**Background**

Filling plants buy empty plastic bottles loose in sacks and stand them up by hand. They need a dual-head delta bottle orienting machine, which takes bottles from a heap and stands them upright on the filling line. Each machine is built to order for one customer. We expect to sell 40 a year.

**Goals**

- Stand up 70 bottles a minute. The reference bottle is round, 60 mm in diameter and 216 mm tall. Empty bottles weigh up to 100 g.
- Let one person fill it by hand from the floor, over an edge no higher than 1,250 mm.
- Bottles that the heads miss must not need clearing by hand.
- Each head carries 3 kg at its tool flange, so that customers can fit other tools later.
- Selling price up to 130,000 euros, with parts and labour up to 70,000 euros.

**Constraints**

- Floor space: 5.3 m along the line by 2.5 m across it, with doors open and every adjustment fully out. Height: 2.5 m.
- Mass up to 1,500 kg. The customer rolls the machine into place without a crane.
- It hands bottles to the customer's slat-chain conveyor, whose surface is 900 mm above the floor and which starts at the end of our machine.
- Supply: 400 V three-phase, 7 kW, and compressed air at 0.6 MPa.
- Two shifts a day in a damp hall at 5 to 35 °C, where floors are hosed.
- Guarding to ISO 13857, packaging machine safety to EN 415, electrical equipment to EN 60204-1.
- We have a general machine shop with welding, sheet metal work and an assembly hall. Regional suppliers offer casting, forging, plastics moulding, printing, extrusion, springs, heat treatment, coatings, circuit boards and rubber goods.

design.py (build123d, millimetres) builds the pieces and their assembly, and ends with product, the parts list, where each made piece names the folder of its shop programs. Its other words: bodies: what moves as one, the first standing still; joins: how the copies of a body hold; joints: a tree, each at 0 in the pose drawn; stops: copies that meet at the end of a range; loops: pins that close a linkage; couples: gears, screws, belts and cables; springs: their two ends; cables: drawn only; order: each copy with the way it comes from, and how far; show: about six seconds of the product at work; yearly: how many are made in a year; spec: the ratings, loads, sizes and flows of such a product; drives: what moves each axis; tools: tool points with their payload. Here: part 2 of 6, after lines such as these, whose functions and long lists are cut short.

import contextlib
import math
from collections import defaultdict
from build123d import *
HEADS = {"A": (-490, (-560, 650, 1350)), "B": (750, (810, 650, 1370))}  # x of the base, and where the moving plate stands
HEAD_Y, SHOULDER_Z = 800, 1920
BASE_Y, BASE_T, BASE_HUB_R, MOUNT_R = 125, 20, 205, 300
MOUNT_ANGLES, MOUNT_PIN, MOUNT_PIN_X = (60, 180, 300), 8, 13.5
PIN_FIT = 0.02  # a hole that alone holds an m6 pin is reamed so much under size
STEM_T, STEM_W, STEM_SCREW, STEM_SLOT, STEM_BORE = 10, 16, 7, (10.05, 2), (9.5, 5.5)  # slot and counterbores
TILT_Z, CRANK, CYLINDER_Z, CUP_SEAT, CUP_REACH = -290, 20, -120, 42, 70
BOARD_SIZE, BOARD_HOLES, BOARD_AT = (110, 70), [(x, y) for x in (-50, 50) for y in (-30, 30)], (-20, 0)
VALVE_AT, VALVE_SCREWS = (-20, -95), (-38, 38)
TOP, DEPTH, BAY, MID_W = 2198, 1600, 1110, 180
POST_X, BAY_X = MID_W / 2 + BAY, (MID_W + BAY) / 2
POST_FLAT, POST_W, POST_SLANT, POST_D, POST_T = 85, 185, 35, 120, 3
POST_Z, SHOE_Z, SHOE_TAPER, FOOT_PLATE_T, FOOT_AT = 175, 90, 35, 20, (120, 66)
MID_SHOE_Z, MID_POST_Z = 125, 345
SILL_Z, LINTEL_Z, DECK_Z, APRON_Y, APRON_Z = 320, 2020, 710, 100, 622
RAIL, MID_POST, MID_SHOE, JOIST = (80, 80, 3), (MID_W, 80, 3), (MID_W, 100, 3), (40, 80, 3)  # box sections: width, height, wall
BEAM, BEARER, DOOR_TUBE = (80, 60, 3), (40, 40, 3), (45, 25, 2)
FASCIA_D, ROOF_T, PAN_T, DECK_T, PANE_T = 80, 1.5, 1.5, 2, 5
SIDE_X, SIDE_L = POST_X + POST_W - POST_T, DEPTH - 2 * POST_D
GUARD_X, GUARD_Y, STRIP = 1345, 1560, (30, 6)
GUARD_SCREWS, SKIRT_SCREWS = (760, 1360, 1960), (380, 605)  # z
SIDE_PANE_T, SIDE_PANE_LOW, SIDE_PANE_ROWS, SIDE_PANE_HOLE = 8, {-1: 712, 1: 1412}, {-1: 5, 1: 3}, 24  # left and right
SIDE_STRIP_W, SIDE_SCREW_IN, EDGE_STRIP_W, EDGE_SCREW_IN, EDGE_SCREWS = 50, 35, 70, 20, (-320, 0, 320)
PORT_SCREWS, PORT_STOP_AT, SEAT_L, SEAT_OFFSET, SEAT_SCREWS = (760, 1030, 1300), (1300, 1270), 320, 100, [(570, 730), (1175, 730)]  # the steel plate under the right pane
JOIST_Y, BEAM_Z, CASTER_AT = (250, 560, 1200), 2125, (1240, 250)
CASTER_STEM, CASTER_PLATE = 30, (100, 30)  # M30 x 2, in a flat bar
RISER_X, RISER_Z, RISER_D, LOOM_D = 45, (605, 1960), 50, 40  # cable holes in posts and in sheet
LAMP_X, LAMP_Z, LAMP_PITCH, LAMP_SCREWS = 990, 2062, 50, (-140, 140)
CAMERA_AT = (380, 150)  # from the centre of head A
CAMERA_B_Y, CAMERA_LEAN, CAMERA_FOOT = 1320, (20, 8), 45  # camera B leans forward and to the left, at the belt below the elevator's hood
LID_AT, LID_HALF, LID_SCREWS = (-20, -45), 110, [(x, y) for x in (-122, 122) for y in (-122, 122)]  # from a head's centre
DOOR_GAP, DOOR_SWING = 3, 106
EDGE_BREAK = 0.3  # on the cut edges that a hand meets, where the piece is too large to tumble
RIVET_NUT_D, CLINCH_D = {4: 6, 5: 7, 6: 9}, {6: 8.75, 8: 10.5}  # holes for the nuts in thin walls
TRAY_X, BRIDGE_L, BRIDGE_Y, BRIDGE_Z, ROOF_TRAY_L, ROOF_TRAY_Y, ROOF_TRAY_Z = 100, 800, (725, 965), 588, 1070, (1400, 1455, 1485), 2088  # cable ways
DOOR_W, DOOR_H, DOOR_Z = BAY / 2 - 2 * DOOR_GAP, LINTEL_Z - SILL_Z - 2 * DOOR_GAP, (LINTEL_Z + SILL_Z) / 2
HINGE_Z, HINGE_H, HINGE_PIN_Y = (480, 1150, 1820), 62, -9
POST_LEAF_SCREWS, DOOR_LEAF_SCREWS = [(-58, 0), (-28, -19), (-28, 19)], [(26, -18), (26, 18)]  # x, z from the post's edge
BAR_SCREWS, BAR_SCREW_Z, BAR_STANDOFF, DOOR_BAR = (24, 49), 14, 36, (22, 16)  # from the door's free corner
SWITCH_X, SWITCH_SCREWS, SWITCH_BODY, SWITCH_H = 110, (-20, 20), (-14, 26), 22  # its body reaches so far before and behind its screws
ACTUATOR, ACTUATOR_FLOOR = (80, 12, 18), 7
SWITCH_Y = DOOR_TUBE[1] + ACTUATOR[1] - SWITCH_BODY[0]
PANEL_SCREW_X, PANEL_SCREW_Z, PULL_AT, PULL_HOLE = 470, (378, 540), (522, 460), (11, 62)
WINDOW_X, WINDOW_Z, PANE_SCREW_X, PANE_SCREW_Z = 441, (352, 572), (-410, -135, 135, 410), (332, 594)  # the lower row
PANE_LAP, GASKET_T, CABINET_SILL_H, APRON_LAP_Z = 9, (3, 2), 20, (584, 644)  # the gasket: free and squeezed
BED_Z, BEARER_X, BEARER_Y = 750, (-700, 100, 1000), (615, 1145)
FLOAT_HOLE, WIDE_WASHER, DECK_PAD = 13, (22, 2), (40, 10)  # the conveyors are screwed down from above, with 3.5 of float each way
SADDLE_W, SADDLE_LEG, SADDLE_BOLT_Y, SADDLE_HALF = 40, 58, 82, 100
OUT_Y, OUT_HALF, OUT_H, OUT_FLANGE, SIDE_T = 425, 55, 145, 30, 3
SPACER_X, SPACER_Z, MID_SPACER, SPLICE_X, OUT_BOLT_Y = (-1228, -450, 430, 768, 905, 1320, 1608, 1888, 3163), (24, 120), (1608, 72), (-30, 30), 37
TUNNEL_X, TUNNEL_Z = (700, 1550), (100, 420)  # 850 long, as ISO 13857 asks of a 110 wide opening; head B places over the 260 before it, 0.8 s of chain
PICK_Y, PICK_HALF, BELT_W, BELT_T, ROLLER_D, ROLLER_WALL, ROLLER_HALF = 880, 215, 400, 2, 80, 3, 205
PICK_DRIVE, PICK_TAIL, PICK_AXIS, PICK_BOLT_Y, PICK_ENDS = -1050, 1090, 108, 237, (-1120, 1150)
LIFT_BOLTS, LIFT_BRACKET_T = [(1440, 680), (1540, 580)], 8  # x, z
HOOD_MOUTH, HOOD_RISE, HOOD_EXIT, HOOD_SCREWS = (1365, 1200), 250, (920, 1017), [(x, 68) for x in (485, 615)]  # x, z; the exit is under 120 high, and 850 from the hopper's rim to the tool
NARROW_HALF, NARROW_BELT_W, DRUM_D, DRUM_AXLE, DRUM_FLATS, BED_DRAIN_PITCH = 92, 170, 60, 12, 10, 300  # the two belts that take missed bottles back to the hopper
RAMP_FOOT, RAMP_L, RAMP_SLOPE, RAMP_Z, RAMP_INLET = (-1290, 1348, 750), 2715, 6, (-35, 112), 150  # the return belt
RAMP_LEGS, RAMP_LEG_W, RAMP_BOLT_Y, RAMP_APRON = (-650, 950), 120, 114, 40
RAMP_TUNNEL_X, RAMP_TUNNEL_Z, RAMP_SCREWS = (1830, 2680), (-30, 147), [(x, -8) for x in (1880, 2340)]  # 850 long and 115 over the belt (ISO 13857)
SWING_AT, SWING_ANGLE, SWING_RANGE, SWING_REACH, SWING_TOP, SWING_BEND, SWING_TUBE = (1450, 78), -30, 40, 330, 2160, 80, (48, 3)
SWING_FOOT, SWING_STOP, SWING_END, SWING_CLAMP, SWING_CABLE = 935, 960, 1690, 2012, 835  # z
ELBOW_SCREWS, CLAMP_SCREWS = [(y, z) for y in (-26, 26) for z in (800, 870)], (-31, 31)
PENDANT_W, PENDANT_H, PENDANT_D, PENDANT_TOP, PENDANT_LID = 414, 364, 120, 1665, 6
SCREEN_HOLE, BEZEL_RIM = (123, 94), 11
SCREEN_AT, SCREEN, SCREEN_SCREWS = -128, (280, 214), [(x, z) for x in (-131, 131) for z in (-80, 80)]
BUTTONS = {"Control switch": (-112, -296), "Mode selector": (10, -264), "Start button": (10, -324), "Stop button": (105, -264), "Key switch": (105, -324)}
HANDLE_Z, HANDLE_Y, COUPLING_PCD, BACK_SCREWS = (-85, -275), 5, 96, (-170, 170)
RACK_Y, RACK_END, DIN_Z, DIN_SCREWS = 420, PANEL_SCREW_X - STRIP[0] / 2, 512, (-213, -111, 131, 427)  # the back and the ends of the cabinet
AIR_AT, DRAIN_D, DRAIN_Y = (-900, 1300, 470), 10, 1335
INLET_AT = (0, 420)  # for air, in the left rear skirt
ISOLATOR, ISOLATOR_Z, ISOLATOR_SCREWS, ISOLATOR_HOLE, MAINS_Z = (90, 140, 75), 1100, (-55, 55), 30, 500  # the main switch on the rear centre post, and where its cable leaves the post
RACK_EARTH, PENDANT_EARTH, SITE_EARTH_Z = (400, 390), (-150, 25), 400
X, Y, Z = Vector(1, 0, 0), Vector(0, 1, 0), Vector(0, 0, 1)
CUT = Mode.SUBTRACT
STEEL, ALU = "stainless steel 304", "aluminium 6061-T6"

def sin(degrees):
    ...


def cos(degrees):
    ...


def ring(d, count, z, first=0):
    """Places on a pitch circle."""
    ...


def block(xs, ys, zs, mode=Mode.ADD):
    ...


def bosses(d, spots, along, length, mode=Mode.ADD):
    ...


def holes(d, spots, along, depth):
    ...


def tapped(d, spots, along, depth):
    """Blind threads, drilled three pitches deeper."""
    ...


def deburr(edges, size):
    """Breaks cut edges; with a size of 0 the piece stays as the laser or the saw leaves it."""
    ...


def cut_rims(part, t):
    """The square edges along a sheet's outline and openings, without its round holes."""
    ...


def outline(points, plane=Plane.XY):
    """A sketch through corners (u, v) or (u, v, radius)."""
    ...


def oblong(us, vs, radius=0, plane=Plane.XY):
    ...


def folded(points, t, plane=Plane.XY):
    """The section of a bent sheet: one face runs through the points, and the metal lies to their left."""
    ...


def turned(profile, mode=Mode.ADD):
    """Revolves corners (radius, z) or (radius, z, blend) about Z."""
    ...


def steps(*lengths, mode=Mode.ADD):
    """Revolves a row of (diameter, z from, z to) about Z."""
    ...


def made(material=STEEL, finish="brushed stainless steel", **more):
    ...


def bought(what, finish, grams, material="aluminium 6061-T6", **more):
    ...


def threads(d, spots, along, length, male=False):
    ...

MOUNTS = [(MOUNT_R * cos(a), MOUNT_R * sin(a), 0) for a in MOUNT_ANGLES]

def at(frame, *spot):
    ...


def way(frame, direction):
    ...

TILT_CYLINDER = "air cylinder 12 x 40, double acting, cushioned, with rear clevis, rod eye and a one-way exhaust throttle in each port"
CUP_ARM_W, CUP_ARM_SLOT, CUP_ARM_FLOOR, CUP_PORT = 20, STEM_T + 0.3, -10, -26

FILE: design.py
@made(ALU, "clear anodised aluminium")
def make_cup_arm():
    """A forked bell crank: the cylinder swings it a quarter turn, and the vacuum passes through it to the cup."""
    with BuildPart() as part:
        extrude(outline([(-8, -CUP_SEAT), (8, -CUP_SEAT), (8, -3, 8), (CRANK + 9, CRANK, 6.3), (CRANK, CRANK + 9, 6.3), (-8, 2, 8)], Plane.YZ), CUP_ARM_W / 2, both=True)
        block((-CUP_ARM_SLOT / 2, CUP_ARM_SLOT / 2), (-20, 40), (CUP_ARM_FLOOR, 40), CUT)
        holes(6 - PIN_FIT, [(-CUP_ARM_W, 0, 0)], X, 2 * CUP_ARM_W)
        holes(5 - PIN_FIT, [(-CUP_ARM_W, CRANK, CRANK)], X, 2 * CUP_ARM_W)
        holes(8, [(0, 0, -CUP_SEAT)], Z, 9)
        turned([(0, -CUP_SEAT), (3.4, -CUP_SEAT), (3.4, CUP_PORT + 4), (0, CUP_PORT + 6)], CUT)
        holes(5, [(CUP_ARM_W / 2, 0, CUP_PORT)], -X, 5.5)
        holes(4.2, [(CUP_ARM_W / 2, 0, CUP_PORT)], -X, CUP_ARM_W / 2)
    return part.part


@bought("bellows suction cup 25, silicone, with self-sealing M8 fitting", "#2f62a8 rubber", 12, "silicone", threads=threads(8, [(0, 0, 0)], Z, 7, True))
def make_suction_cup():
    lip = CUP_SEAT - CUP_REACH
    with BuildPart() as part:
        turned([(2, 7), (4, 7), (4, 0), (7, 0), (7, -9), (11.5, -13), (7, -17), (12.5, lip + 1), (12.5, lip), (11, lip), (5, -17), (8.5, -13), (2, -8)])
    return part.part


@bought("push-in elbow M5 for 6 mm hose", "black plastic", 5, "PBT-GF30", threads=threads(5, [(0, 0, 0)], -Z, 4, True))
def make_hose_elbow():
    with BuildPart() as part:
        steps((5, -4, 0), (10, 0, 15))
        bosses(9.5, [(0, 0, 9)], X, 16)
        holes(2.5, [(0, 0, -4)], Z, 13)
        holes(6, [(-1, 0, 9)], X, 17)
    return part.part


CYLINDER_L = CYLINDER_Z - TILT_Z - CRANK  # pin to pin, drawn in
STROKE, CYLINDER_PORTS = 2 * CRANK, (-24, -97)


@bought(TILT_CYLINDER, "stainless steel", 55, STEEL)
def make_tilt_cylinder():
    with BuildPart() as part:
        steps((16, -105, -90), (13.4, -90, -32), (16, -32, -16))
        extrude(outline([(-5, -16), (5, -16), (5, 5, 5), (-5, 5, 5)], Plane.YZ), 8, both=True)
        block((-STEM_T / 2 - 0.15, STEM_T / 2 + 0.15), (-6, 6), (-10, 6), CUT)
        bosses(9, [(0, 6, z) for z in CYLINDER_PORTS], Y, 10)  # push-in ports
        bosses(5, [(0, 12, z) for z in CYLINDER_PORTS], -X, 8)  # the throttles' needles, set to a stroke of 0.2 s
        holes(5.05, [(-8, 0, 0)], X, 16)
        steps((6.06, -105, -45 - STROKE), (12.06, -45 - STROKE, -35), mode=CUT)
    return part.part


@bought(TILT_CYLINDER, "chrome", 30, STEEL)
def make_tilt_piston():
    with BuildPart() as part:
        steps((6, 4 - CYLINDER_L, -45), (12, -45, -35))
        bosses(11, [(-STEM_T / 2, 0, -CYLINDER_L)], X, STEM_T)
        holes(5.05, [(-8, 0, -CYLINDER_L)], X, 16)
    return part.part


@made("FR4", "green plastic")
def make_brake_board():
    """Switches three brakes; it holds their plugs, diodes and lamps, a fuse, and the plug of the release button."""
    with BuildPart() as part:
        with BuildSketch():
            Rectangle(*BOARD_SIZE)
            with Locations(*BOARD_HOLES):
                Circle(1.6, mode=CUT)
        extrude(amount=1.6)
    return part.part


@bought("push button 24 V 1 A, make contact, M12 threaded body", "black plastic", 15, "PA6", threads=threads(12, [(0, 0, 0)], Z, BASE_T, True))
def make_release_button():
    """Pressed from under the base, it opens the brakes so that the arms can be moved by hand."""
    with BuildPart() as part:
        turned([(0, -5), (4.5, -5, 1), (4.5, -3), (8, -3, 1), (8, 0), (6, 0), (6, BASE_T), (4.5, BASE_T), (4.5, BASE_T + 6), (0, BASE_T + 6)])
    return part.part


@bought("spacer M3 x 8, male and female", "brass", 2, "brass C360", threads=threads(3, [(0, 0, 0)], -Z, 6, True) + threads(3, [(0, 0, 8)], -Z, 6))
def make_board_spacer():
    with BuildPart() as part:
        with BuildSketch():
            RegularPolygon(2.75, 6, major_radius=False)
        extrude(amount=8)
        bosses(3, [(0, 0, 0)], -Z, 6)
        holes(3, [(0, 0, 8)], -Z, 6)
    return part.part


@bought("valve block 24 V 3 W: 5/2 valve, vacuum ejector with filter and vacuum switch", "light grey plastic", 420)
def make_valve_block():
    with BuildPart() as part:
        block((-45, 45), (-30, 30), (0, 10))
        for x in (-20, 0, 20):
            block((x - 9, x + 9), (-30, 30), (10, 42))
        holes(4.5, [(x, 0, 0) for x in VALVE_SCREWS], Z, 10)
    return part.part


# ---------------------------------------------------------------- enclosure: the welded frame
def box_tube(section, length, mitres=(0, 0)):
    """A box section along X about its middle; a mitre of 45 shortens it toward +Y."""
    w, h, wall = section
    extrude(oblong((-w / 2, w / 2), (-h / 2, h / 2), 2 * wall, Plane.YZ), length / 2 + w, both=True)
    extrude(oblong((wall - w / 2, w / 2 - wall), (wall - h / 2, h / 2 - wall), wall, Plane.YZ), length / 2 + w, both=True, mode=CUT)
    for end, mitre in zip((-1, 1), mitres):
        split(bisect_by=Plane((end * length / 2, 0, 0), z_dir=(-end * cos(mitre), -sin(mitre), 0)))


def break_ends(part, size=EDGE_BREAK):
    """Takes the burr off a tube's two sawn ends."""
    ends = part.faces().sort_by(Axis.X)
    deburr([edge for face in (ends[0], ends[-1]) for edge in face.edges()], size)


def sawn(section, length, mitres=(0, 0)):
    with BuildPart() as part:
        box_tube(section, length, mitres)
    return part.part


def blank(points, t):
    with BuildPart() as part:
        extrude(outline(points), t, dir=Z)
    return part.part


POST_PLAN = [(0, POST_D), (0, 0), (POST_FLAT, 0), (POST_W, POST_SLANT), (POST_W, POST_D)]
SWING_SCREWS = [(SWING_AT[1] + y, z) for y, z in [*ELBOW_SCREWS, *[(y, SWING_CLAMP) for y in CLAMP_SCREWS]]]


def corner_post(edge_break, side=1, hinges=False, pendant=False):
    """z = 0 is the floor."""
    with BuildPart() as part:
        extrude(folded([(side * x, y) for x, y in POST_PLAN[::side]], POST_T, Plane.XY.offset(POST_Z)), TOP - POST_Z, dir=Z)
        deburr(cut_rims(part, POST_T), edge_break)
        if hinges:
            holes(RIVET_NUT_D[5], [(-side * x, 0, z + dz) for z in HINGE_Z for x, dz in POST_LEAF_SCREWS], Y, POST_T)
        if pendant:
            holes(RIVET_NUT_D[6], [(POST_W, y, z) for y, z in SWING_SCREWS], -X, POST_T)
            holes(RISER_D, [(POST_W, SWING_AT[1], SWING_CABLE)], -X, POST_T)
    return part.part


@made()
def make_right_post(edge_break=EDGE_BREAK):
    return corner_post(edge_break, hinges=True, pendant=True)


@made()
def make_left_post(edge_break=EDGE_BREAK):
    return corner_post(edge_break, -1, hinges=True)


@made()
def make_rear_post(edge_break=EDGE_BREAK):
    return corner_post(edge_break)


POST_HOLE = (60, 500)  # cable way


@made()
def make_post_back():
    sole = SHOE_Z + FOOT_PLATE_T
    with BuildPart() as part:
        extrude(outline([(POST_T, TOP), (POST_T, POST_Z), (SHOE_TAPER, sole), (POST_W - POST_T, sole), (POST_W - POST_T, TOP)], Plane.XZ), POST_T / 2, both=True)
        holes(RISER_D, [(POST_HOLE[0], -POST_T, POST_HOLE[1])], Y, 2 * POST_T)
    return part.part


@made()
def make_right_shoe():
    with BuildPart() as part:
        extrude(folded(POST_PLAN[:0:-1], POST_T, Plane.XY.offset(SHOE_Z)), SILL_Z - SHOE_Z, dir=Z)
        extrude(outline([(0, POST_Z), (0, SHOE_Z), (SHOE_TAPER + 5, SHOE_Z)], Plane.XZ), 10, both=True, mode=CUT)
    return part.part


@made()
def make_left_shoe():
    return mirror(make_right_shoe(), Plane.YZ)


@made()
def make_shoe_cheek():
    return blank([(0, 0), (72, 0), (72, POST_D - POST_T), (0, POST_D - POST_T)], POST_T)


@made()
def make_corner_sole():
    with BuildPart() as part:
        extrude(outline([(SHOE_TAPER + 5, 0), (*POST_PLAN[2], 8), (*POST_PLAN[3], 8), POST_PLAN[4], (SHOE_TAPER + 5, POST_D)]), FOOT_PLATE_T / 2, both=True)
        holes(20, [(*FOOT_AT, -FOOT_PLATE_T)], Z, 2 * FOOT_PLATE_T)
    return part.part


MID_POST_L, MID_SHOE_L = LINTEL_Z - MID_POST_Z, MID_POST_Z - POST_T - MID_SHOE_Z - FOOT_PLATE_T
MID_POST_MID = MID_POST_Z + MID_POST_L / 2


@made()
def make_centre_post():
    with BuildPart() as part:
        box_tube(MID_POST, MID_POST_L)
        break_ends(part)
        holes(RIVET_NUT_D[5], [(z + dz - MID_POST_MID, side * (MID_W / 2 + x), MID_POST[1] / 2) for z in HINGE_Z for x, dz in POST_LEAF_SCREWS for side in (1, -1)], -Z, MID_POST[2])
    return part.part


@made()
def make_riser_post():
    """The rear centre post takes the cables up to the heads."""
    with BuildPart() as part:
        box_tube(MID_POST, MID_POST_L)
        break_ends(part)
        holes(RISER_D, [(z - MID_POST_MID, side * RISER_X, MID_POST[1] / 2) for z in RISER_Z for side in (1, -1)] + [(MAINS_Z - MID_POST_MID, 0, MID_POST[1] / 2)], -Z, MID_POST[2])
        holes(RIVET_NUT_D[5], [(z - MID_POST_MID, x, -MID_POST[1] / 2) for x, z in [(0, SITE_EARTH_Z), *[(x, ISOLATOR_Z) for x in ISOLATOR_SCREWS]]], Z, MID_POST[2])
        holes(ISOLATOR_HOLE, [(ISOLATOR_Z - MID_POST_MID, 0, -MID_POST[1] / 2)], Z, MID_POST[2])
    return part.part


@made()
def make_centre_shoe():
    return sawn(MID_SHOE, MID_SHOE_L)


MID_SHOE_PLAN = [(x * MID_SHOE[0] / 2, y * MID_SHOE[1] / 2, 6) for x, y in ((-1, -1), (1, -1), (1, 1), (-1, 1))]
MID_SHOE_Y = 42


@made()
def make_shoe_cap():
    return blank(MID_SHOE_PLAN, POST_T)


@made()
def make_centre_sole():
    with BuildPart() as part:
        extrude(outline(MID_SHOE_PLAN), FOOT_PLATE_T, dir=Z)
        holes(20, [(0, 0, 0)], Z, FOOT_PLATE_T)
    return part.part


@made()
def make_sill_rail():
    return sawn(RAIL, BAY)


@made()
def make_side_rail():
    return sawn(RAIL, SIDE_L)


@made()
def make_cross_rail():
    return sawn(RAIL, DEPTH - 2 * MID_SHOE_Y - MID_SHOE[1])


@made()
def make_side_joist():
    """The holes in its floor vent and drain it."""
    with BuildPart() as part:
        box_tube(JOIST, SIDE_L)
        holes(6, [(end * (SIDE_L / 2 - 60), 0, -JOIST[1] / 2) for end in (1, -1)], Z, JOIST[2])
    return part.part


@made()
def make_long_joist():
    return sawn(JOIST, 2 * (GUARD_X - JOIST[0]))


JOIST_Z = DECK_Z - DECK_T - JOIST[1] / 2
PROP_Z = SILL_Z + PAN_T + POST_T
PROP_L, PROP_FOOT = JOIST_Z - JOIST[1] / 2 - PROP_Z, 70


@made()
def make_joist_prop():
    return sawn(BEARER, PROP_L)


@made()
def make_prop_foot():
    """Lies across the seam of the floor pans, over the cross rail"""
    return blank([(x * PROP_FOOT / 2, y * PROP_FOOT / 2, 6) for x, y in ((-1, -1), (1, -1), (1, 1), (-1, 1))], POST_T)


PAD_Z = DECK_Z + DECK_PAD[1]
PICK_BOLTS = [(x, PICK_Y + side * PICK_BOLT_Y, BED_Z) for x in BEARER_X for side in (-1, 1)]
SADDLE_BOLTS = [(x, OUT_Y + side * SADDLE_BOLT_Y, PAD_Z) for x in BEARER_X for side in (-1, 1)]
RAMP_BOLTS = [(x, RAMP_FOOT[1] + side * RAMP_BOLT_Y, PAD_Z) for x in RAMP_LEGS for side in (-1, 1)]


@made()
def make_conveyor_bearer():
    with BuildPart() as part:
        box_tube(BEARER, BEARER_Y[1] - BEARER_Y[0])
        holes(RIVET_NUT_D[6], [(side * PICK_BOLT_Y, 0, 0) for side in (-1, 1)], Z, BEARER[1])
    return part.part


@made()
def make_deck_pad():
    """Welded on all round, so that no screw goes through the deck."""
    w, t = DECK_PAD
    with BuildPart() as part:
        Box(w, w, t)
        holes(6, [(0, 0, t / 2)], -Z, t)
    return part.part


@made()
def make_outfeed_saddle():
    """Screwed under the outfeed on the bench; its wings stand out on both sides."""
    half = [(SADDLE_HALF, PAD_Z + SIDE_T), (SADDLE_LEG, PAD_Z + SIDE_T), (SADDLE_LEG, BED_Z)]
    with BuildPart() as part:
        extrude(folded(half + [(-y, z) for y, z in half[::-1]], SIDE_T, Plane.YZ), SADDLE_W / 2, both=True)
        holes(FLOAT_HOLE, [(0, side * SADDLE_BOLT_Y, PAD_Z) for side in (-1, 1)], Z, SIDE_T)
        holes(6.6, [(0, side * OUT_BOLT_Y, BED_Z) for side in (-1, 1)], -Z, SIDE_T)
    return part.part


@bought("wide washer DIN 440 R 6.6 x 22 x 2", "stainless steel", 5, STEEL)
def make_wide_washer():
    d, t = WIDE_WASHER
    with BuildPart() as part:
        turned([(3.3, 0), (d / 2, 0), (d / 2, t), (3.3, t)])
    return part.part


@made(threads=threads(CASTER_STEM, [(0, 0, CASTER_PLATE[1] / 2)], -Z, CASTER_PLATE[1]))
def make_caster_plate():
    w, t = CASTER_PLATE
    with BuildPart() as part:
        block((-40, SIDE_X - 8 - CASTER_AT[0]), (-w / 2, w / 2), (-t / 2, t / 2))
        holes(CASTER_STEM, [(0, 0, t / 2)], -Z, t)
    return part.part


def fascia(length):
    high = TOP - LINTEL_Z
    extrude(folded([(FASCIA_D, high), (0, high), (0, 0), (FASCIA_D, 0)], POST_T, Plane.YZ), length / 2, both=True)


SWITCHES = [bay * BAY_X + side * SWITCH_X for bay in (-1, 1) for side in (-1, 1)]
LAMP_SCREW_Y = 50


@made()
def make_front_fascia(edge_break=EDGE_BREAK):
    with BuildPart() as part:
        fascia(2 * POST_X)
        with BuildSketch(Plane.XZ):
            with Locations((LAMP_X, LAMP_Z - LINTEL_Z)), GridLocations(LAMP_PITCH, 0, 6, 1):
                SlotOverall(52, 22, rotation=58)
        extrude(amount=-POST_T, mode=CUT)
        holes(RIVET_NUT_D[4], [(x + dx, SWITCH_Y, 0) for x in SWITCHES for dx in SWITCH_SCREWS], Z, POST_T)
        holes(4.5, [(LAMP_X + x, LAMP_SCREW_Y, 0) for x in LAMP_SCREWS], Z, POST_T)
        deburr(cut_rims(part, POST_T), edge_break)
    return part.part


@made()
def make_rear_fascia(edge_break=EDGE_BREAK):
    with BuildPart() as part:
        fascia(2 * POST_X)
        deburr(cut_rims(part, POST_T), edge_break)
    return part.part


@made()
def make_side_fascia(edge_break=EDGE_BREAK):
    with BuildPart() as part:
        fascia(SIDE_L)
        deburr(cut_rims(part, POST_T), edge_break)
    return part.part


def roof_beam(mounts):
    with BuildPart() as part:
        box_tube(BEAM, DEPTH - 2 * POST_T)
        holes(13, [(y, 0, BEAM[1] / 2) for y in mounts], -Z, BEAM[2])
        holes(24.5, [(y, 0, -BEAM[1] / 2) for y in mounts], Z, BEAM[2])
    return part.part


@made()
def make_twin_beam():
    return roof_beam([MOUNTS[0][1], MOUNTS[2][1]])


@made()
def make_single_beam():
    return roof_beam([0])


PILLAR_L = BEAM_Z - SHOULDER_Z - BASE_Y - BASE_T
PILLAR_PROFILE = [(19, -PILLAR_L), (20, 1 - PILLAR_L), (20, 0), (12, 0), (12, BEAM[1] - BEAM[2] - 1), (11, BEAM[1] - BEAM[2])]

@made()
def make_mount_pillar():
    """Its spigot keeps the bolt from crushing the beam. The hole for the base's pin is reamed from a template after welding."""
    with BuildPart() as part:
        turned([(0, -PILLAR_L), *PILLAR_PROFILE, (0, PILLAR_PROFILE[-1][1])])
        holes(13, [(0, 0, -PILLAR_L)], Z, 200)
        r = MOUNT_PIN / 2 + 0.05
        revolve(outline([(MOUNT_PIN_X + x, z - PILLAR_L) for x, z in ((0, 0), (r, 0), (r, 14), (0, 16.4))], Plane.XZ), Axis((MOUNT_PIN_X, 0, 0), Z), mode=CUT)
    return part.part


CAMERA_SCREWS = (-12, 12)


@made()
def make_camera_arm():
    with BuildPart() as part:
        extrude(oblong((MOUNTS[0][0] - CAMERA_AT[0] - BEAM[0] / 2, 25), (-20, 20), 4), 6, dir=-Z)
        holes(4.5, [(x, 0, 0) for x in CAMERA_SCREWS], -Z, 6)
    return part.part


CAMERA_SEAT = Pos(HEADS["B"][0] + MOUNTS[0][0] + BEAM[0] / 2, CAMERA_B_Y, BEAM_Z) * Rot(-CAMERA_LEAN[0], 0, 0)
CAMERA_FACE = Rot(0, CAMERA_LEAN[1], 0) * Pos(CAMERA_FOOT, 0, 0)
CAMERAS = {"A": (Pos(HEADS["A"][0] + CAMERA_AT[0], HEAD_Y + CAMERA_AT[1], BEAM_Z - 6), 6), "B": (CAMERA_SEAT * CAMERA_FACE, POST_T)}  # its back, and the metal over it


@made()
def make_camera_bracket():
    tip = at(CAMERA_FACE, 25, 0, 0)
    with BuildPart() as part:
        extrude(folded([(0, 50), (0, 0), (tip.X, tip.Z)], POST_T, Plane.XZ), 20, both=True)
        holes(4.5, [at(CAMERA_FACE, x, 0, 0) for x in CAMERA_SCREWS], way(CAMERA_FACE, Z), POST_T)
    return part.part


def roof(side, head, edge_break):
    with BuildPart() as part:
        plan = [(POST_X + POST_FLAT, 1), (POST_X + POST_W - 1, POST_SLANT + 1)]
        extrude(outline([(side * x, y) for x, y in [(0.2, 1), *plan, *[(x, DEPTH - y) for x, y in plan[::-1]], (0.2, DEPTH - 1)]]), ROOF_T, dir=Z)
        holes(LOOM_D, [(HEADS[head][0] + x, HEAD_Y + y, 0) for x, y, _ in MOUNTS], Z, ROOF_T)  # for the heads' bolts
        middle = Pos(HEADS[head][0] + LID_AT[0], HEAD_Y + LID_AT[1], 0)
        extrude(middle * oblong((-LID_HALF, LID_HALF), (-LID_HALF, LID_HALF), 15), ROOF_T, dir=Z, mode=CUT)
        holes(RIVET_NUT_D[5], [at(middle, x, y, 0) for x, y in LID_SCREWS], Z, ROOF_T)
        deburr(cut_rims(part, ROOF_T), edge_break)
    return part.part


@made()
def make_left_roof(edge_break=EDGE_BREAK):
    return roof(-1, "A", edge_break)


@made()
def make_right_roof(edge_break=EDGE_BREAK):
    return roof(1, "B", edge_break)


@made()
def make_roof_lid(edge_break=EDGE_BREAK):
    """Over a head's brake board and valve block"""
    half = LID_HALF + 24
    with BuildPart() as part:
        extrude(oblong((-half, half), (-half, half), 10), ROOF_T, dir=Z)
        holes(5.5, [(x, y, 0) for x, y in LID_SCREWS], Z, ROOF_T)
        deburr(cut_rims(part, ROOF_T), edge_break)
    return part.part


@made()
def make_floor_pan():
    front = [(0, MID_SHOE_Y + MID_SHOE[1] / 2 + 1), (MID_W / 2 + 1, MID_SHOE_Y + MID_SHOE[1] / 2 + 1), (MID_W / 2 + 1, DEPTH - GUARD_Y + 1), (POST_X - 1, DEPTH - GUARD_Y + 1), (POST_X - 1, POST_D + 1), (GUARD_X - 1, POST_D + 1)]
    with BuildPart() as part:
        extrude(outline([(x, y - DEPTH / 2) for x, y in front] + [(x, DEPTH / 2 - y) for x, y in front[::-1]]), PAN_T, dir=Z)
        holes(CASTER_STEM + 6, [(CASTER_AT[0], side * (DEPTH / 2 - CASTER_AT[1]), 0) for side in (1, -1)], Z, PAN_T)
        holes(DRAIN_D, [(-AIR_AT[0], side * (DRAIN_Y - DEPTH / 2), 0) for side in (1, -1)], Z, PAN_T)
    return part.part


def tie_slots(length, ys, z):
    with BuildSketch(Plane.XY.offset(z)) as slots:
        with Locations(*[(0, y) for y in ys]), GridLocations(length / 4, 0, 4, 1):
            SlotOverall(14, 6)
    extrude(slots.sketch, POST_T, both=True, mode=CUT)


@made()
def make_cable_bridge():
    """The heads' cables lie on it under the deck, tied through its slots"""
    half, wide, floor = BRIDGE_L / 2, (BRIDGE_Y[1] - BRIDGE_Y[0]) / 2, SILL_Z + PAN_T
    with BuildPart() as part:
        extrude(folded([(half, floor), (half, BRIDGE_Z), (-half, BRIDGE_Z), (-half, floor)], POST_T, Plane.XZ), wide, both=True)
        tie_slots(BRIDGE_L, (12 - wide, 0, wide - 12), BRIDGE_Z)
    return part.part


@made()
def make_roof_tray():
    """Hangs under the roof beams and carries the cables from the riser to a head"""
    lip, web, flange = ROOF_TRAY_Y
    with BuildPart() as part:
        extrude(folded([(flange, BEAM_Z), (web, BEAM_Z), (web, ROOF_TRAY_Z), (lip, ROOF_TRAY_Z)], DECK_T, Plane.YZ), ROOF_TRAY_L / 2, both=True)
        tie_slots(ROOF_TRAY_L, (lip + 10, web - 12), ROOF_TRAY_Z)
    return part.part


CHUTE_X = (-1335, -1125)
DECK_HOLES = {-1: (-560, 1153), 1: (1150, 1330)}  # cable ways


def deck(side):
    """z = 0 is its top."""
    inner, outer, rear = POST_X - 1, GUARD_X - 1, GUARD_Y - 1
    with BuildPart() as part:
        extrude(folded([(POST_D + 1, 0), (APRON_Y, 0), (APRON_Y, APRON_Z - DECK_Z)], DECK_T, Plane.YZ), inner, dir=X * side)
        plan = [(0, POST_D + 1), (outer, POST_D + 1), (outer, DEPTH - POST_D - 1), (inner, DEPTH - POST_D - 1), (inner, rear), (MID_W / 2 + 1, rear), (MID_W / 2 + 1, DEPTH - MID_POST[1] - 1), (0, DEPTH - MID_POST[1] - 1)]
        extrude(outline([(side * x, y) for x, y in plan]), DECK_T, dir=-Z)
        holes(LOOM_D, [(*DECK_HOLES[side], 0)], -Z, DECK_T)
    return part.part


@made()
def make_left_deck():
    return deck(-1)


@made()
def make_right_deck():
    return deck(1)


@made()
def make_rear_mullion():
    return sawn(JOIST, LINTEL_Z - DECK_Z)


def strip(ends, d, screws_z):
    with BuildPart() as part:
        block((-STRIP[0] / 2, STRIP[0] / 2), (-STRIP[1] / 2, STRIP[1] / 2), ends)
        holes(d, [(0, -STRIP[1], z) for z in screws_z], Y, 2 * STRIP[1])
    return part.part


@made()
def make_guard_strip():
    return strip((SILL_Z + 2, LINTEL_Z - 2), 6, GUARD_SCREWS + SKIRT_SCREWS)


def side_screws(sx):
    """(x, z) of a side pane's screws: those in the upright strips, and those along its top and bottom."""
    low, high, rows = SIDE_PANE_LOW[sx] + SIDE_SCREW_IN - 1, LINTEL_Z - EDGE_STRIP_W + EDGE_SCREW_IN, SIDE_PANE_ROWS[sx]
    return [(side * (SIDE_L / 2 - SIDE_SCREW_IN), low + (high - low) * k / (rows - 1)) for side in (1, -1) for k in range(rows)], [(x, z) for z in (low, high) for x in EDGE_SCREWS]


def side_strip(sx):
    """x runs from the post. It is narrow behind the sheet metal, and wide behind the pane."""
    (w, t), low, high, knee = STRIP, SILL_Z + 2, LINTEL_Z - 2, SIDE_PANE_LOW[sx] - 20
    with BuildPart() as part:
        extrude(outline([(0, low), (w, low), (w, knee, 4), (SIDE_STRIP_W, knee), (SIDE_STRIP_W, high), (0, high)], Plane.XZ), t / 2, both=True)
        holes(6, [(w / 2, -t, z) for z in SKIRT_SCREWS + PORT_SCREWS * (sx > 0)] + [(SIDE_SCREW_IN, -t, z) for x, z in side_screws(sx)[0] if x > 0], Y, 2 * t)
    return part.part


@made()
def make_left_strip():
    return side_strip(-1)


@made()
def make_right_strip():
    return side_strip(1)


@made()
def make_edge_strip():
    """Behind the top or the bottom edge of a side pane; +y is toward the pane's middle."""
    with BuildPart() as part:
        Box(SIDE_L - 2 * SIDE_STRIP_W, EDGE_STRIP_W, STRIP[1])
        holes(6, [(x, EDGE_STRIP_W / 2 - EDGE_SCREW_IN, -STRIP[1]) for x in EDGE_SCREWS], Z, 2 * STRIP[1])
    return part.part


@made()
def make_panel_strip():
    return strip((SILL_Z + PAN_T + CABINET_SILL_H, DECK_Z - 2 * DECK_T), 6, PANEL_SCREW_Z)


@made()
def make_guard_seat():
    """Holds the foot of the port plate between two notches"""
    with BuildPart() as part:
        box_tube(BEARER, SEAT_L)
        holes(RIVET_NUT_D[6], [(SEAT_OFFSET, -BEARER[0] / 2, 0)], Y, BEARER[2])
    return part.part


@made()
def make_elevator_bracket(edge_break=EDGE_BREAK):
    """Stands out from the side rail and carries the elevator with its hopper."""
    with BuildPart() as part:
        extrude(outline([(0, SILL_Z - RAIL[1] + 8), (0, 735), (50, 735, 10), (185, 600, 10), (125, 400, 30)], Plane.XZ), LIFT_BRACKET_T / 2, both=True)
        holes(6.6, [(x - SIDE_X, -LIFT_BRACKET_T, z) for x, z in LIFT_BOLTS], Y, 2 * LIFT_BRACKET_T)
        deburr(cut_rims(part, LIFT_BRACKET_T), edge_break)
    return part.part


BIG_FOOT = "levelling foot 140, M20 x 150, stainless, with rubber pad"


@bought(BIG_FOOT, "polished stainless steel", 950, STEEL, threads=threads(20, [(0, 0, 55)], Z, 105, True))
def make_levelling_foot():
    with BuildPart() as part:
        turned([(0, 12), (70, 12), (70, 19, 4), (22, 36, 20), (15, 48), (10, 52), (10, 160), (0, 160)])
    return part.part


@bought(BIG_FOOT, "#d9661c rubber", 200, "rubber NBR")
def make_foot_pad():
    with BuildPart() as part:
        turned([(0, 0), (71, 0, 3), (71, 12), (0, 12)])
    return part.part


@bought("screw-down twin-wheel machine caster 75, cast polyamide wheels, 900 kg, with M30 x 2 x 165 stem of grade 8.8", "black plastic", 2400, "PA6", threads=threads(CASTER_STEM, [(0, 0, 0)], Z, 165, True))
def make_caster():
    """Stowed tight against its plate. Wound down 110 and locked, with the feet wound in, one takes 710 kg when the frame rocks; a floor joint met at 0.3 g then puts 300 MPa in the stem."""
    with BuildPart() as part:
        steps((70, -12, 0), (CASTER_STEM, 0, 165))
        for y in (-38, 32):
            extrude(outline([(-24, -12), (24, -12), (-14, -67, 10), (-38, -57, 10)], Plane.XZ.offset(-y)), 6, dir=Y)
        block((-24, 24), (-38, 38), (-12, -6))
        bosses(16, [(-24, -32, -51)], Y, 64)
        bosses(75, [(-24, y, -51) for y in (-31, 1)], Y, 30)
    return part.part


@bought("thin nut DIN 439 M30 x 2", "stainless steel", 110, STEEL, threads=threads(CASTER_STEM, [(0, 0, 0)], Z, 15))
def make_caster_nut():
    with BuildPart() as part:
        with BuildSketch():
            RegularPolygon(23, 6, major_radius=False)
            Circle(CASTER_STEM / 2, mode=CUT)
        extrude(amount=15)
    return part.part


# ---------------------------------------------------------------- enclosure: doors, guards and lamps
def door_tube(length, spots=(), behind=()):
    """length: over the mitres; +Y is toward the pane, +Z the front."""
    with BuildPart() as part:
        box_tube(DOOR_TUBE, length - DOOR_TUBE[0], (45, 45))
        if spots:
            holes(RIVET_NUT_D[5], [(x, y - DOOR_TUBE[0] / 2, DOOR_TUBE[1] / 2) for x, y in spots], -Z, DOOR_TUBE[2])
        if behind:
            holes(RIVET_NUT_D[4], [(x, (ACTUATOR[2] - DOOR_TUBE[0]) / 2, -DOOR_TUBE[1] / 2) for x in behind], Z, DOOR_TUBE[2])
    return part.part


def hinge_stile(up):
    return door_tube(DOOR_H, [(up * (z + dz - DOOR_Z), x - DOOR_GAP) for z in HINGE_Z for x, dz in DOOR_LEAF_SCREWS])


@made()
def make_left_stile():
    return hinge_stile(-1)


@made()
def make_right_stile():
    return hinge_stile(1)


@made()
def make_meeting_stile():
    return door_tube(DOOR_H)


def door_rail(end):
    """At the top of a door, the two holes in its back take the actuator; at the bottom they vent the welded frame."""
    return door_tube(DOOR_W, [(end * (DOOR_W / 2 - x), BAR_SCREW_Z) for x in BAR_SCREWS], [end * (DOOR_W / 2 + DOOR_GAP - SWITCH_X + x) for x in SWITCH_SCREWS])


@made()
def make_right_door_rail():
    return door_rail(1)


@made()
def make_left_door_rail():
    return door_rail(-1)


@made("PET", "clear")
def make_door_pane():
    return blank([(x * (DOOR_W / 2 - 20), y * (DOOR_H / 2 - 20), 5) for x, y in ((-1, -1), (1, -1), (1, 1), (-1, 1))], PANE_T)


@made(ALU, "black anodised aluminium")
def make_door_bar():
    with BuildPart() as part:
        extrude(oblong((-DOOR_BAR[0] / 2, DOOR_BAR[0] / 2), (-DOOR_BAR[1] / 2, DOOR_BAR[1] / 2), 4, Plane.YZ), DOOR_H / 2, both=True)
        holes(5.5, [(end * (DOOR_H / 2 - BAR_SCREW_Z), 0, -DOOR_BAR[1]) for end in (1, -1)], Z, 2 * DOOR_BAR[1])
    return part.part


BAR_HALF_PITCH = (BAR_SCREWS[1] - BAR_SCREWS[0]) / 2


@made(ALU, "black anodised aluminium")
def make_bar_bracket():
    with BuildPart() as part:
        Box(2 * BAR_HALF_PITCH + DOOR_BAR[0], 2 * BAR_SCREW_Z, BAR_STANDOFF)
        holes(5.5, [(end * BAR_HALF_PITCH, 0, -BAR_STANDOFF) for end in (1, -1)], Z, 2 * BAR_STANDOFF)
    return part.part


def rivet_nut(d):
    with BuildPart() as part:
        turned([(d / 2, 0), (RIVET_NUT_D[d] / 2, 0), (RIVET_NUT_D[d] / 2, -11), (d / 2, -11)])
    return part.part


@bought("flush knurled rivet nut M4", "stainless steel", 1.3, STEEL, threads=threads(4, [(0, 0, 0)], -Z, 11))
def make_small_insert():
    return rivet_nut(4)


@bought("flush knurled rivet nut M5", "stainless steel", 1.7, STEEL, threads=threads(5, [(0, 0, 0)], -Z, 11))
def make_rivet_insert():
    return rivet_nut(5)


@bought("flush knurled rivet nut M6", "stainless steel", 3, STEEL, threads=threads(6, [(0, 0, 0)], -Z, 11))
def make_large_insert():
    return rivet_nut(6)


def clinch_nut(d, across, high):
    """z = 0 is the face of the sheet on which the screwed part lies."""
    with BuildPart() as part:
        turned([(d / 2, -0.2), (CLINCH_D[d] / 2, -0.2), (CLINCH_D[d] / 2, -SIDE_T), (across / 2, -SIDE_T), (across / 2, -SIDE_T - high), (d / 2, -SIDE_T - high)])
    return part.part


@bought("hardened clinch nut M6 for 3 mm stainless sheet", "stainless steel", 3, "stainless steel 420", threads=threads(6, [(0, 0, -0.2)], -Z, SIDE_T + 3.8))
def make_clinch_insert():
    return clinch_nut(6, 11, 4)


@bought("hardened clinch nut M8 for 3 mm stainless sheet", "stainless steel", 4, "stainless steel 420", threads=threads(8, [(0, 0, -0.2)], -Z, SIDE_T + 5.3))
def make_large_clinch_insert():
    return clinch_nut(8, 12.7, 5.5)


HINGE = "stainless leaf hinge 110 x 62 with stop lug"


@bought(HINGE, "polished stainless steel", 130, STEEL)
def make_post_leaf():
    h = HINGE_H / 2
    with BuildPart() as part:
        extrude(outline([(-8, -h), (-8, h), (-42, h, 60), (-82, 0, 16), (-42, -h, 60)], Plane.XZ), 4, dir=-Y)
        block((-8, 0), (HINGE_PIN_Y, 0), (-15, 15))
        block((-3, 5), (HINGE_PIN_Y - 13, HINGE_PIN_Y), (-15, 15))
        bosses(14, [(0, HINGE_PIN_Y, -15)], Z, 30)
        bosses(6, [(0, HINGE_PIN_Y, -h)], Z, HINGE_H)
        holes(5.5, [(x, 0, z) for x, z in POST_LEAF_SCREWS], -Y, 4)
    return part.part


@bought(HINGE, "polished stainless steel", 90, STEEL)
def make_door_leaf():
    h = HINGE_H / 2
    with BuildPart() as part:
        extrude(outline([(8, -h), (38, -h, 4), (38, h, 4), (8, h)], Plane.XZ), 4, dir=-Y)
        for z in (-h, 15.05):
            block((0, 8), (HINGE_PIN_Y, 0), (z, z + h - 15.05))
            bosses(14, [(0, HINGE_PIN_Y, z)], Z, h - 15.05)
        holes(6.06, [(0, HINGE_PIN_Y, -h)], Z, HINGE_H)
        holes(5.5, [(x, 0, z) for x, z in DOOR_LEAF_SCREWS], -Y, 4)
    return part.part


@bought("two-channel coded door switch 24 V with 50 N latching magnet and 500 N guard lock", "black plastic", 240, "PBT-GF30")
def make_door_switch():
    with BuildPart() as part:
        extrude(oblong((-45, 45), SWITCH_BODY, 3), SWITCH_H, dir=-Z)
        holes(4.5, [(x, 0, 0) for x in SWITCH_SCREWS], -Z, SWITCH_H)
    return part.part


@bought("coded actuator with soft iron armature plate, for the door switch", "nickel", 110, "mild steel S235")
def make_door_actuator():
    """y runs from the door toward the switch."""
    w, t, h = ACTUATOR
    with BuildPart() as part:
        extrude(oblong((-w / 2, w / 2), (-h / 2, h / 2), 3, Plane.XZ), t, dir=Y)
        holes(4.5, [(x, 0, 0) for x in SWITCH_SCREWS], Y, t)
        holes(8, [(x, ACTUATOR_FLOOR, 0) for x in SWITCH_SCREWS], Y, t)
    return part.part


def guard(width, zs, screws_z, t):
    """A flat guard, seen from outside; x = 0 is its middle and y the height."""
    extrude(oblong((2 - width / 2, width / 2 - 2), zs, 4), t, dir=Z)
    holes(10 if t == PANE_T else 7, [(side * (width - STRIP[0]) / 2, z, 0) for side in (1, -1) for z in screws_z], Z, t)


SLEEVE_FLANGE = 1


@bought("flanged stainless sleeve for M6, 8 x 5", "stainless steel", 2, STEEL)
def make_pane_sleeve():
    """The screw clamps the sleeve, and the pane is free to expand."""
    with BuildPart() as part:
        turned([(3.2, 0), (4, 0), (4, PANE_T), (8, PANE_T), (8, PANE_T + SLEEVE_FLANGE), (3.2, PANE_T + SLEEVE_FLANGE)])
    return part.part


PANE_Z, SKIRT_Z = (DECK_Z + 2, LINTEL_Z - 4), (SILL_Z + 4, DECK_Z - 2)
SKIRT_HOLE = (OUT_Y + 110 - DEPTH / 2, 560)  # cable way


WIDE_FLANGE = (40, 2)


@bought("wide-flanged stainless sleeve for M6, 8 x 8, flange 40", "stainless steel", 21, STEEL)
def make_wide_sleeve():
    d, t = WIDE_FLANGE
    with BuildPart() as part:
        turned([(3.2, 0), (4, 0), (4, SIDE_PANE_T), (d / 2, SIDE_PANE_T), (d / 2, SIDE_PANE_T + t), (3.2, SIDE_PANE_T + t)])
    return part.part


def side_guard(sx):
    """It lies on strips all round. Under a blow it bends, and its edges draw in by up to 8 before a hole meets its sleeve."""
    with BuildPart() as part:
        extrude(oblong((2 - SIDE_L / 2, SIDE_L / 2 - 2), (SIDE_PANE_LOW[sx], PANE_Z[1]), 4), SIDE_PANE_T, dir=Z)
        holes(SIDE_PANE_HOLE, [(*spot, 0) for row in side_screws(sx) for spot in row], Z, SIDE_PANE_T)
    return part.part


@made("PET", "clear")
def make_left_guard():
    return side_guard(-1)


@made("PET", "clear")
def make_right_guard():
    return side_guard(1)


def ramp_at_guard(z):
    """How high a line of the return belt passes the right wall."""
    return RAMP_FOOT[2] + ((GUARD_X + STRIP[1] - RAMP_FOOT[0]) * sin(RAMP_SLOPE) + z) / cos(RAMP_SLOPE)


@made()
def make_port_plate(edge_break=EDGE_BREAK):
    """Notched to fit round the two tunnels and the elevator's hood"""
    ports = ((OUT_Y, OUT_HALF + PANE_T + 6, BED_Z + TUNNEL_Z[1] + 3), (PICK_Y, PICK_HALF + 10, LIFT_HEAD.Z + HOOD_RISE + 3), (RAMP_FOOT[1], NARROW_HALF + PANE_T + 4, ramp_at_guard(RAMP_TUNNEL_Z[1]) + 5))
    with BuildPart() as part:
        guard(SIDE_L, (PANE_Z[0], SIDE_PANE_LOW[1] - 2), PORT_SCREWS, DECK_T)
        for y, half, top in ports:
            extrude(oblong((y - DEPTH / 2 - half, y - DEPTH / 2 + half), (DECK_Z - 50, top + PANE_T), 6), DECK_T, dir=Z, mode=CUT)
        holes(8, [(y - DEPTH / 2, z, 0) for y, z in SEAT_SCREWS], Z, DECK_T)
        holes(22.3, [(PORT_STOP_AT[0] - DEPTH / 2, PORT_STOP_AT[1], 0)], Z, DECK_T)
        deburr(cut_rims(part, DECK_T), edge_break)
    return part.part


@made()
def make_port_filler(edge_break=EDGE_BREAK):
    """A channel between the return belt's sides, which shuts the notch below the belt; z = 0 is the floor"""
    low, high = PANE_Z[0] + BEARER[1], ramp_at_guard(RAMP_Z[0]) - 5
    with BuildPart() as part:
        extrude(folded([(-RAMP_APRON, -NARROW_INNER), (0, -NARROW_INNER), (0, NARROW_INNER), (-RAMP_APRON, NARROW_INNER)], DECK_T, Plane.XY.offset(low)), high - low, dir=Z)
        deburr(cut_rims(part, DECK_T), edge_break)
    return part.part


@made("PET", "clear")
def make_rear_guard():
    with BuildPart() as part:
        guard(BAY, PANE_Z, GUARD_SCREWS, PANE_T)
    return part.part


@made()
def make_side_skirt(edge_break=EDGE_BREAK):
    with BuildPart() as part:
        guard(SIDE_L, SKIRT_Z, SKIRT_SCREWS, DECK_T)
        holes(LOOM_D + 0.4, [(*SKIRT_HOLE, 0)], Z, DECK_T)
        deburr(cut_rims(part, DECK_T), edge_break)
    return part.part


@made()
def make_left_skirt(edge_break=EDGE_BREAK):
    with BuildPart() as part:
        guard(SIDE_L, SKIRT_Z, SKIRT_SCREWS, DECK_T)
        deburr(cut_rims(part, DECK_T), edge_break)
    return part.part


def rear_skirt():
    guard(BAY, SKIRT_Z, SKIRT_SCREWS, PAN_T)
    with BuildSketch() as vents:
        with Locations((-300, 520), (300, 520)), GridLocations(0, 24, 1, 8):
            SlotOverall(220, 8)
    extrude(vents.sketch, PAN_T, mode=CUT)


@made()
def make_rear_skirt(edge_break=EDGE_BREAK):
    with BuildPart() as part:
        rear_skirt()
        holes(25.5, [(*INLET_AT, 0)], Z, PAN_T)
        deburr(cut_rims(part, PAN_T), edge_break)
    return part.part


@made()
def make_vent_skirt(edge_break=EDGE_BREAK):
    with BuildPart() as part:
        rear_skirt()
        deburr(cut_rims(part, PAN_T), edge_break)
    return part.part


PANEL_Z = (SILL_Z + PAN_T + 1, APRON_Z - 2)
PANE_SCREWS, PANEL_END_SCREWS = [(x, z) for x in PANE_SCREW_X for z in PANE_SCREW_Z], [(side * PANEL_SCREW_X, z) for side in (1, -1) for z in PANEL_SCREW_Z]


@made()
def make_lower_panel():
    low, high = WINDOW_Z
    with BuildPart() as part:
        extrude(oblong((5 - BAY / 2, BAY / 2 - 5), PANEL_Z, 3), DECK_T, dir=Z)
        extrude(outline([(-222, low, 20), (222, low, 20), (82, high, 20), (-82, high, 20)]), DECK_T, dir=Z, mode=CUT)
        for side in (1, -1):
            extrude(outline([(side * WINDOW_X, low, 28), (side * WINDOW_X, high, 28), (side * 168, high, 16), (side * 308, low, 20)]), DECK_T, dir=Z, mode=CUT)
            block((side * PULL_AT[0] - PULL_HOLE[0], side * PULL_AT[0] + PULL_HOLE[0]), (PULL_AT[1] - PULL_HOLE[1], PULL_AT[1] + PULL_HOLE[1]), (0, DECK_T), CUT)
        holes(7, [(x, z, 0) for x, z in PANEL_END_SCREWS], Z, DECK_T)
        holes(5, [(x, z, 0) for x, z in PANE_SCREWS], Z, DECK_T)
    return part.part


@made("PET", "#0a96f0 clear")
def make_blue_pane():
    with BuildPart() as part:
        extrude(oblong((-WINDOW_X - PANE_LAP, WINDOW_X + PANE_LAP), (WINDOW_Z[0] - PANE_LAP, WINDOW_Z[1] + PANE_LAP), 10), PANE_T, dir=-Z)
    return part.part


@made("foam", "black rubber")
def make_panel_gasket():
    """Self-adhesive closed-cell EPDM. Twelve screws squeeze it by a third on the sill, the two strips and the apron's lap"""
    outer = PANEL_SCREW_X + STRIP[0] / 2
    with BuildPart() as part:
        extrude(oblong((-outer, outer), PANEL_Z, 3), GASKET_T[0], dir=-Z)
        extrude(oblong((-RACK_END, RACK_END), (SILL_Z + PAN_T + CABINET_SILL_H, APRON_LAP_Z[0]), 3), GASKET_T[0], dir=-Z, mode=CUT)
        for d, spots in ((7, PANEL_END_SCREWS), (5, PANE_SCREWS)):
            holes(d, [(x, z, 0) for x, z in spots], -Z, GASKET_T[0])
    return part.part


@bought("snap-in recessed pull 30 x 135", "black plastic", 30, "PA6")
def make_panel_pull():
    with BuildPart() as part:
        extrude(oblong((-15, 15), (-68, 68), 3), 3, dir=Z)
        block((-10.9, 10.9), (-61.9, 61.9), (-18, 0))
        extrude(outline([(-11.5, -DECK_T - 0.05), (11.5, -DECK_T - 0.05), (10.9, -7), (-10.9, -7)], Plane.XZ), 40, both=True)
        extrude(oblong((-9.5, 9.5), (-58, 58), 2, Plane.XY.offset(3)), 19, dir=-Z, mode=CUT)
    return part.part


@bought("LED status bar 24 V 4 W", "#ff9a3c plastic", 300, "PC", threads=threads(4, [(x, LAMP_SCREW_Y, 0) for x in LAMP_SCREWS], Z, 8))
def make_status_lamp():
    with BuildPart() as part:
        extrude(outline([(POST_T + 5, 0), (60, 0), (60, 12), (15, 12), (15, 70), (POST_T, 70), (POST_T, 5)], Plane.YZ), 165, both=True)
        holes(4, [(x, LAMP_SCREW_Y, 0) for x in LAMP_SCREWS], Z, 8)
    return part.part


@bought("blue LED bar 24 V 8 W, self-adhesive", "#2aa6e8 plastic", 160, "PC")
def make_light_bar():
    with BuildPart() as part:
        extrude(outline([(-10, 0), (10, 0), (10, 10, 6), (-10, 10, 6)], Plane.YZ), 400, both=True)
    return part.part


@bought("GigE camera 24 V 3 W with C-mount lens and ring light", "light grey paint", 320, threads=threads(4, [(x, 0, 0) for x in CAMERA_SCREWS], -Z, 8))
def make_camera():
    with BuildPart() as part:
        extrude(oblong((-22, 22), (-22, 22), 4), 55, dir=-Z)
        steps((60, -112, -98), (32, -98, -55))
        holes(26, [(0, 0, -112)], Z, 12)
        holes(4, [(x, 0, 0) for x in CAMERA_SCREWS], -Z, 8)
    return part.part


# ---------------------------------------------------------------- pendant. Its z = 0 is the top of the box.
@made(finish="polished stainless steel")
def make_swing_arm():
    d, wall = SWING_TUBE
    with BuildPart() as part:
        with BuildLine(Plane.XZ):
            FilletPolyline((0, SWING_FOOT), (0, SWING_TOP), (SWING_REACH, SWING_TOP), (SWING_REACH, SWING_END), radius=SWING_BEND)
        with BuildSketch(Plane.XY.offset(SWING_FOOT)):
            Circle(d / 2)
            Circle(d / 2 - wall, mode=CUT)
        sweep()
        holes(RIVET_NUT_D[6], [(d / 2, 0, SWING_STOP)], -X, 2 * wall)
        for side in (1, -1):
            holes(6.1, [(SWING_REACH, side * d / 2, SWING_END + 20)], -Y * side, 2 * wall)
    return part.part


SWING_WALL = POST_X + POST_W - SWING_AT[0]


@bought("support arm wall bearing for 48 tube, with swing stop", "black paint", 900)
def make_arm_bearing():
    with BuildPart() as part:
        extrude(outline([(SWING_WALL, 765), (SWING_WALL + 18, 765, 6), (38, 865, 25), (38, 900), (SWING_WALL, 900)], Plane.XZ), 38, both=True)
        turned([(0, 900), (38, 900), (34, 985, 3), (0, 985)])
        holes(SWING_TUBE[0] + 0.4, [(0, 0, SWING_FOOT)], Z, 60)
        holes(30, [(0, 0, SWING_CABLE - 13)], Z, 120)
        block((SWING_WALL, 0), (-13, 13), (SWING_CABLE - 13, SWING_CABLE + 45), CUT)
        holes(RISER_D + 8, [(SWING_WALL, 0, SWING_CABLE)], X, 2)
        ends = [Rot(0, 0, SWING_ANGLE + side * SWING_RANGE) * Pos(0, side * 5, 0) for side in (-1, 1)]
        window = [at(ends[0], 15, 0, 0), at(ends[0], 60, 0, 0), at(ends[1], 60, 0, 0), at(ends[1], 15, 0, 0)]
        extrude(outline([(p.X, p.Y) for p in window], Plane.XY.offset(SWING_STOP)), 6, both=True, mode=CUT)
        holes(6.6, [(SWING_WALL, y, z) for y, z in ELBOW_SCREWS], X, 10)
        holes(12, [(SWING_WALL + 10, y, z) for y, z in ELBOW_SCREWS], X, 100)
    return part.part


@made("PA12", "black plastic")
def make_cable_sleeve():
    """Stands still in the wall bearing, and leads the cables past the nut of the swing stop"""
    with BuildPart() as part:
        turned([(10.5, -15, 1.5), (14.9, -15, 0.5), (14.9, 0), (19, 0), (19, 2), (12, 2), (12, 42, 0.7), (10.5, 42, 0.7)])
    return part.part


STEADY_SCREW, STEADY_EAR, STEADY_SLIT = 36, 14, 2


@bought("support arm steady for 48 tube, slit, with friction set by an M6 screw in a brass insert", "black plastic", 190, "PA6", threads=threads(6, [(STEADY_SCREW, STEADY_SLIT / 2, 0)], Y, 18))
def make_arm_steady():
    """Its screw is set until the arm needs 15 N m: 40 N at the buttons."""
    with BuildPart() as part:
        extrude(outline([(SWING_WALL, -40), (STEADY_SCREW + 9, -40, 24), (STEADY_SCREW + 9, 40, 24), (SWING_WALL, 40)]), 22, both=True)
        holes(SWING_TUBE[0], [(0, 0, -22)], Z, 44)
        block((0, 60), (-STEADY_SLIT / 2, STEADY_SLIT / 2), (-22, 22), CUT)
        holes(6, [(STEADY_SCREW, 0, 0)], Y, 40)
        holes(6.6, [(STEADY_SCREW, 0, 0)], -Y, 40)
        holes(11, [(STEADY_SCREW, -STEADY_EAR, 0)], -Y, 40)
        holes(6.6, [(SWING_WALL, y, 0) for y in CLAMP_SCREWS], X, 10)
        holes(11, [(SWING_WALL + 10, y, 0) for y in CLAMP_SCREWS], X, 100)
    return part.part


COUPLING_TUBE = SWING_END - PENDANT_TOP
COUPLING_THREADS = [thread for side in (1, -1) for thread in threads(6, [(0, side * 34, COUPLING_TUBE + 20)], -Y * side, 9.9)]

@bought("support arm coupling for 48 tube", "black paint", 700, threads=threads(6, ring(COUPLING_PCD, 4, 0, 45), Z, 12) + COUPLING_THREADS)
def make_arm_coupling():
    """The tips of its two side screws stand in holes of the tube."""
    with BuildPart() as part:
        turned([(18, 0), (59, 0), (59, 28, 12), (36, 75, 4), (SWING_TUBE[0] / 2 + 0.1, 75), (SWING_TUBE[0] / 2 + 0.1, COUPLING_TUBE), (18, COUPLING_TUBE)])
        holes(6, ring(COUPLING_PCD, 4, 0, 45), Z, 12)
        for side in (1, -1):
            holes(6, [(0, 0, COUPLING_TUBE + 20)], Y * side, 70)
            holes(11, [(0, side * 34, COUPLING_TUBE + 20)], Y * side, 40)
    return part.part


def pendant_plan(inset=0, radius=0):
    w, d = PENDANT_W / 2 - inset, PENDANT_D / 2
    return [(-w, d), (-w, 20 - d + inset * 0.577, radius), (35 - PENDANT_W / 2 + inset * 0.266, inset - d, radius), (PENDANT_W / 2 - 35 - inset * 0.266, inset - d, radius), (w, 20 - d + inset * 0.577, radius), (w, d)]


@made()
def make_pendant_shell(edge_break=EDGE_BREAK):
    front = -PENDANT_D / 2
    with BuildPart() as part:
        extrude(folded([p[:2] for p in pendant_plan()], DECK_T), PENDANT_H, dir=-Z)
        block((-SCREEN_HOLE[0], SCREEN_HOLE[0]), (front, front + DECK_T), (SCREEN_AT - SCREEN_HOLE[1], SCREEN_AT + SCREEN_HOLE[1]), CUT)
        holes(4.5, [(x, front, SCREEN_AT + z) for x, z in SCREEN_SCREWS], Y, DECK_T)
        holes(22.3, [(x, front, z) for x, z in BUTTONS.values()], Y, DECK_T)
        holes(6.6, [(-PENDANT_W, HANDLE_Y, z) for z in HANDLE_Z], X, 2 * PENDANT_W)
        deburr(cut_rims(part, DECK_T), edge_break)
    return part.part


def pendant_lid():
    extrude(outline(pendant_plan(DECK_T + 0.05, 3)), PENDANT_LID, dir=-Z)
    tapped(3, [(x, PENDANT_D / 2, -PENDANT_LID / 2) for x in BACK_SCREWS], -Y, 8)


@made()
def make_pendant_top():
    with BuildPart() as part:
        pendant_lid()
        holes(RISER_D, [(0, 0, 0)], -Z, PENDANT_LID)
        holes(6.6, ring(COUPLING_PCD, 4, 0, 45 + SWING_ANGLE), -Z, PENDANT_LID)
    return part.part


@made()
def make_pendant_bottom():
    with BuildPart() as part:
        pendant_lid()
        holes(5, [(*PENDANT_EARTH, 0)], -Z, PENDANT_LID)
    return part.part


BACK_SPOTS = [(x, z) for x in BACK_SCREWS for z in (-PENDANT_LID / 2, PENDANT_LID / 2 - PENDANT_H)]


@made()
def make_pendant_back(edge_break=EDGE_BREAK):
    with BuildPart() as part:
        extrude(oblong((-PENDANT_W / 2, PENDANT_W / 2), (-PENDANT_H - 2, 2), 3, Plane.XZ), PAN_T, dir=Y)
        holes(3.4, [(x, 0, z) for x, z in BACK_SPOTS], Y, PAN_T)
        deburr(cut_rims(part, PAN_T), edge_break)
    return part.part


@made(finish="polished stainless steel")
def make_screen_bezel(edge_break=EDGE_BREAK):
    w, h = (size / 2 + BEZEL_RIM for size in SCREEN)
    with BuildPart() as part:
        extrude(oblong((-w, w), (-h, h), 4), DECK_T, dir=Z)
        block((-SCREEN_HOLE[0], SCREEN_HOLE[0]), (-SCREEN_HOLE[1], SCREEN_HOLE[1]), (0, DECK_T), CUT)
        holes(4.5, [(x, z, 0) for x, z in SCREEN_SCREWS], Z, DECK_T)
        deburr(cut_rims(part, DECK_T), edge_break)
    return part.part
